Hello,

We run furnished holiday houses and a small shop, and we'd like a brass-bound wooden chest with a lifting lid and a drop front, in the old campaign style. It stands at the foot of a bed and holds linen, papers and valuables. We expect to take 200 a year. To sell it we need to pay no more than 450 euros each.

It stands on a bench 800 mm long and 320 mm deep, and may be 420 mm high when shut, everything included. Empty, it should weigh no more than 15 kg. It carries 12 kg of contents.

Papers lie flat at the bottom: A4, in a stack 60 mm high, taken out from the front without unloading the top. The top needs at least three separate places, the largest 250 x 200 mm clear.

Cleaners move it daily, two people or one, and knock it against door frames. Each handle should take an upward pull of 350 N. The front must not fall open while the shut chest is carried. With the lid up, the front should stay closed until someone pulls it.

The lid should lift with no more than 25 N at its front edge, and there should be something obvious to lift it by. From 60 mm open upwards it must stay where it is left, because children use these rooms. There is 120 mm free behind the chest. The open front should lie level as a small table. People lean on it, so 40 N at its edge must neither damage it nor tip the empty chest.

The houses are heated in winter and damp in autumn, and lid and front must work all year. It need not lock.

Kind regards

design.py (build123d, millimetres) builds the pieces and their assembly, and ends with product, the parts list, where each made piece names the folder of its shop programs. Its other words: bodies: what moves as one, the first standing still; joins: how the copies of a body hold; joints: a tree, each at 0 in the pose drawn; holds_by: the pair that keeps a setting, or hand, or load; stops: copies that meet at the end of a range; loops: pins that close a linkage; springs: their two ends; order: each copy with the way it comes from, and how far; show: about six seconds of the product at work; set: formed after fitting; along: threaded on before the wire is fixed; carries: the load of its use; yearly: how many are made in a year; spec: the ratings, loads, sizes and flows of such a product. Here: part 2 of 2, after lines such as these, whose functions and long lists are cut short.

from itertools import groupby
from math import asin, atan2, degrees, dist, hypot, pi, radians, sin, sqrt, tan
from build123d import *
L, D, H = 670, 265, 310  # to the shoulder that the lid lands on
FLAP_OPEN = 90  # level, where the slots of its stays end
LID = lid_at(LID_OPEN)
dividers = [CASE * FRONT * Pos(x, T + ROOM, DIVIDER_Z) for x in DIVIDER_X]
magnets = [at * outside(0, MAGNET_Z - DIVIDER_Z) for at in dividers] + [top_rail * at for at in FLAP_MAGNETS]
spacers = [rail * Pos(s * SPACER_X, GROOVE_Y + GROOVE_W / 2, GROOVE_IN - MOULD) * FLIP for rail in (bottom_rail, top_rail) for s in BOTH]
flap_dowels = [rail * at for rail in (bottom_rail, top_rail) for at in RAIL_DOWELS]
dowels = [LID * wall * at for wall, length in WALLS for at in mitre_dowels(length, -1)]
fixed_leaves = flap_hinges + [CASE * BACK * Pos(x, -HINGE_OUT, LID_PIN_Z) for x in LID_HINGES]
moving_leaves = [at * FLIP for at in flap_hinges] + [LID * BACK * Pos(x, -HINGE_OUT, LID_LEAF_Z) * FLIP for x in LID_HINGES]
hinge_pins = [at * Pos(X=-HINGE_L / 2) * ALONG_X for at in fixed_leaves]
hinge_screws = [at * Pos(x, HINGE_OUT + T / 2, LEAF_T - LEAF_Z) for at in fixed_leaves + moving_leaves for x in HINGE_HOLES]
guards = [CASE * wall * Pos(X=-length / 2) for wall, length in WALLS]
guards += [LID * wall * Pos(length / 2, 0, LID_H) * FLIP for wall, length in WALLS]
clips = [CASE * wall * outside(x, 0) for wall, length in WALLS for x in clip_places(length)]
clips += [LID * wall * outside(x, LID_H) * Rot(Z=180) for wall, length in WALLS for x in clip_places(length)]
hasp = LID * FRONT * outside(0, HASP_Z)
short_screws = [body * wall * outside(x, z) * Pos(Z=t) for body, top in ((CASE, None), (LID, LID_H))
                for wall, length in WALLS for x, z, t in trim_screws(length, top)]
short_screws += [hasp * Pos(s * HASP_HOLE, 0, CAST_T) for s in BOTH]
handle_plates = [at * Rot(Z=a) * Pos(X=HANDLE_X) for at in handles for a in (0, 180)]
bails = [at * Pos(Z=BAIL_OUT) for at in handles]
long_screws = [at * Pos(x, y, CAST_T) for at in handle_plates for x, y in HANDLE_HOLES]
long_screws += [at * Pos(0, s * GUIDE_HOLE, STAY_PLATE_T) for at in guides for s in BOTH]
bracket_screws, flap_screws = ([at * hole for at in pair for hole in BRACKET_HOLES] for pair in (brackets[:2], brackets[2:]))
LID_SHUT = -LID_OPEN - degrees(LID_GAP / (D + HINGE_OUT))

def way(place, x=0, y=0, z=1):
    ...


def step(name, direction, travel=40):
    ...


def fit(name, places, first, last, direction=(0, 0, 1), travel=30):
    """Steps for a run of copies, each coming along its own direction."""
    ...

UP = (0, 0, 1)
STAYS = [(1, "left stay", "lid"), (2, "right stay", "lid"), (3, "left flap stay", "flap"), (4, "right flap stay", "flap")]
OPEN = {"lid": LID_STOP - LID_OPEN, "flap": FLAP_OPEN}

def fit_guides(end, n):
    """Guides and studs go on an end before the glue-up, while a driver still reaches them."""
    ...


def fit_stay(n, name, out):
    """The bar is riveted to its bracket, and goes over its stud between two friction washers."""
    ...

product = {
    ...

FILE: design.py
    "order": [
        fit_guides("Left end", 1), fit_guides("Right end", 2), {"put": ["@left end"]},
        *[step(name, (1, 0, 0)) for name in ("Bottom-1", "Shelf-1", "Front rail-1", "Back rail-1")],
        *fit("Divider", dividers, 1, 2, (0, -1, 1)), step("@right end", (1, 0, 0), 60), *fit("Magnet", magnets, 1, 2),
        *[s for n, name, _ in STAYS[2:] for s in fit_stay(n, name, [0, -D, 0])],
        *fit("Fixed leaf", fixed_leaves, 1, 6), *fit("Hinge screw", hinge_screws, 1, 18),
        {"group": "top rail", "steps": [{"put": ["Top rail-1"]}, *fit("Panel spacer", spacers, 3, 4)]},
        {"group": "flap", "steps": [
            {"put": ["Bottom rail-1"]}, *fit("Flap dowel", flap_dowels, 1, 4), step("Stile-1", UP), step("Stile-2", UP),
            *fit("Panel spacer", spacers, 1, 2), step("Flap panel-1", UP, 200), *fit("Flap dowel", flap_dowels, 5, 8, (0, 0, -1)),
            step("@top rail", UP), *fit("Magnet", magnets, 3, 4),
            *fit("Moving leaf", moving_leaves, 1, 3), *fit("Hinge screw", hinge_screws, 19, 27)]},
        step("@flap", UP, 280), *fit("Hinge pin", hinge_pins, 1, 3, travel=55),
        # The flap's brackets are screwed on through the open back
        *fit("Flap screw", flap_screws, 1, 4, travel=D), step("Back panel-1", (0, 1, 0)),
        *fit("Corner guard", guards, 1, 4, (-1, -1, -1)), *fit("Edge clip", clips, 1, 6, (0, -1, 1)), *fit("Short screw", short_screws, 1, 14),
        *[s for n in (1, 2) for s in (*fit("Handle plate", handle_plates, 2 * n - 1, 2 * n - 1), *fit("Bail", bails, n, n, (-1, 0, 0), 10),
                                      *fit("Handle plate", handle_plates, 2 * n, 2 * n, (1, 0, 0)))],
        *fit("Long screw", long_screws, 1, 16),
        {"group": "rear rim", "steps": [{"put": ["Lid back-1"]}, *fit("Dowel", dowels, 5, 6), step("Lid end-2", way(dowels[4])),
                                        *fit("Dowel", dowels, 3, 4)]},
        {"group": "hasp", "steps": [{"put": ["Hasp plate-1"]}, step("Hasp tongue-1", way(hasp)), step("Hasp pin-1", (1, 0, 0), 75)]},
        {"group": "lid", "steps": [
            {"put": ["Lid front-1"]}, *fit("Dowel", dowels, 1, 2), step("Lid end-1", way(dowels[0])), *fit("Dowel", dowels, 7, 8),
            step("@rear rim", way(dowels[6])), step("Lid top-1", way(LID)),
            *fit("Corner guard", guards, 5, 8, (-1, -1, -1)), *fit("Edge clip", clips, 7, 12, (0, -1, 1)), step("@hasp", way(hasp)),
            *fit("Short screw", short_screws, 15, 30), *fit("Moving leaf", moving_leaves, 4, 6), *fit("Hinge screw", hinge_screws, 28, 36)]},
        step("@lid", UP), *fit("Hinge pin", hinge_pins, 4, 6, travel=55),
        *[s for n, name, _ in STAYS[:2] for s in fit_stay(n, name, [0, -150, 150])], *fit("Bracket screw", bracket_screws, 1, 4),
    ],
    "show": [
        {"move": {"flap": FLAP_OPEN}, "seconds": 1.2}, {"move": {"flap": 0}, "seconds": 1},
        {"move": {"lid": LID_SHUT}, "seconds": 1.3}, {"move": {"left handle": 90, "right handle": 90, "hasp": 80}, "seconds": 0.7},
        {"move": {"left handle": 0, "right handle": 0, "hasp": 0}, "seconds": 0.6},
        {"move": {"lid": OPEN["lid"]}, "seconds": 1.3}, {"move": {"lid": 0}, "seconds": 0.4},
    ],
    "carries": [{"on": ["Bottom-1"], "newtons": 100}, {"on": ["Shelf-1"], "newtons": 50}],
    # The handles take this load lifted level, on their heels
    "spec": {"loads": [*[{"on": f"Bail-{n}", "newtons": 400, "way": [0, 0, 1]} for n in (1, 2)],
                       {"joint": "flap", "newtons": 50}]},  # a hand on the open flap
}
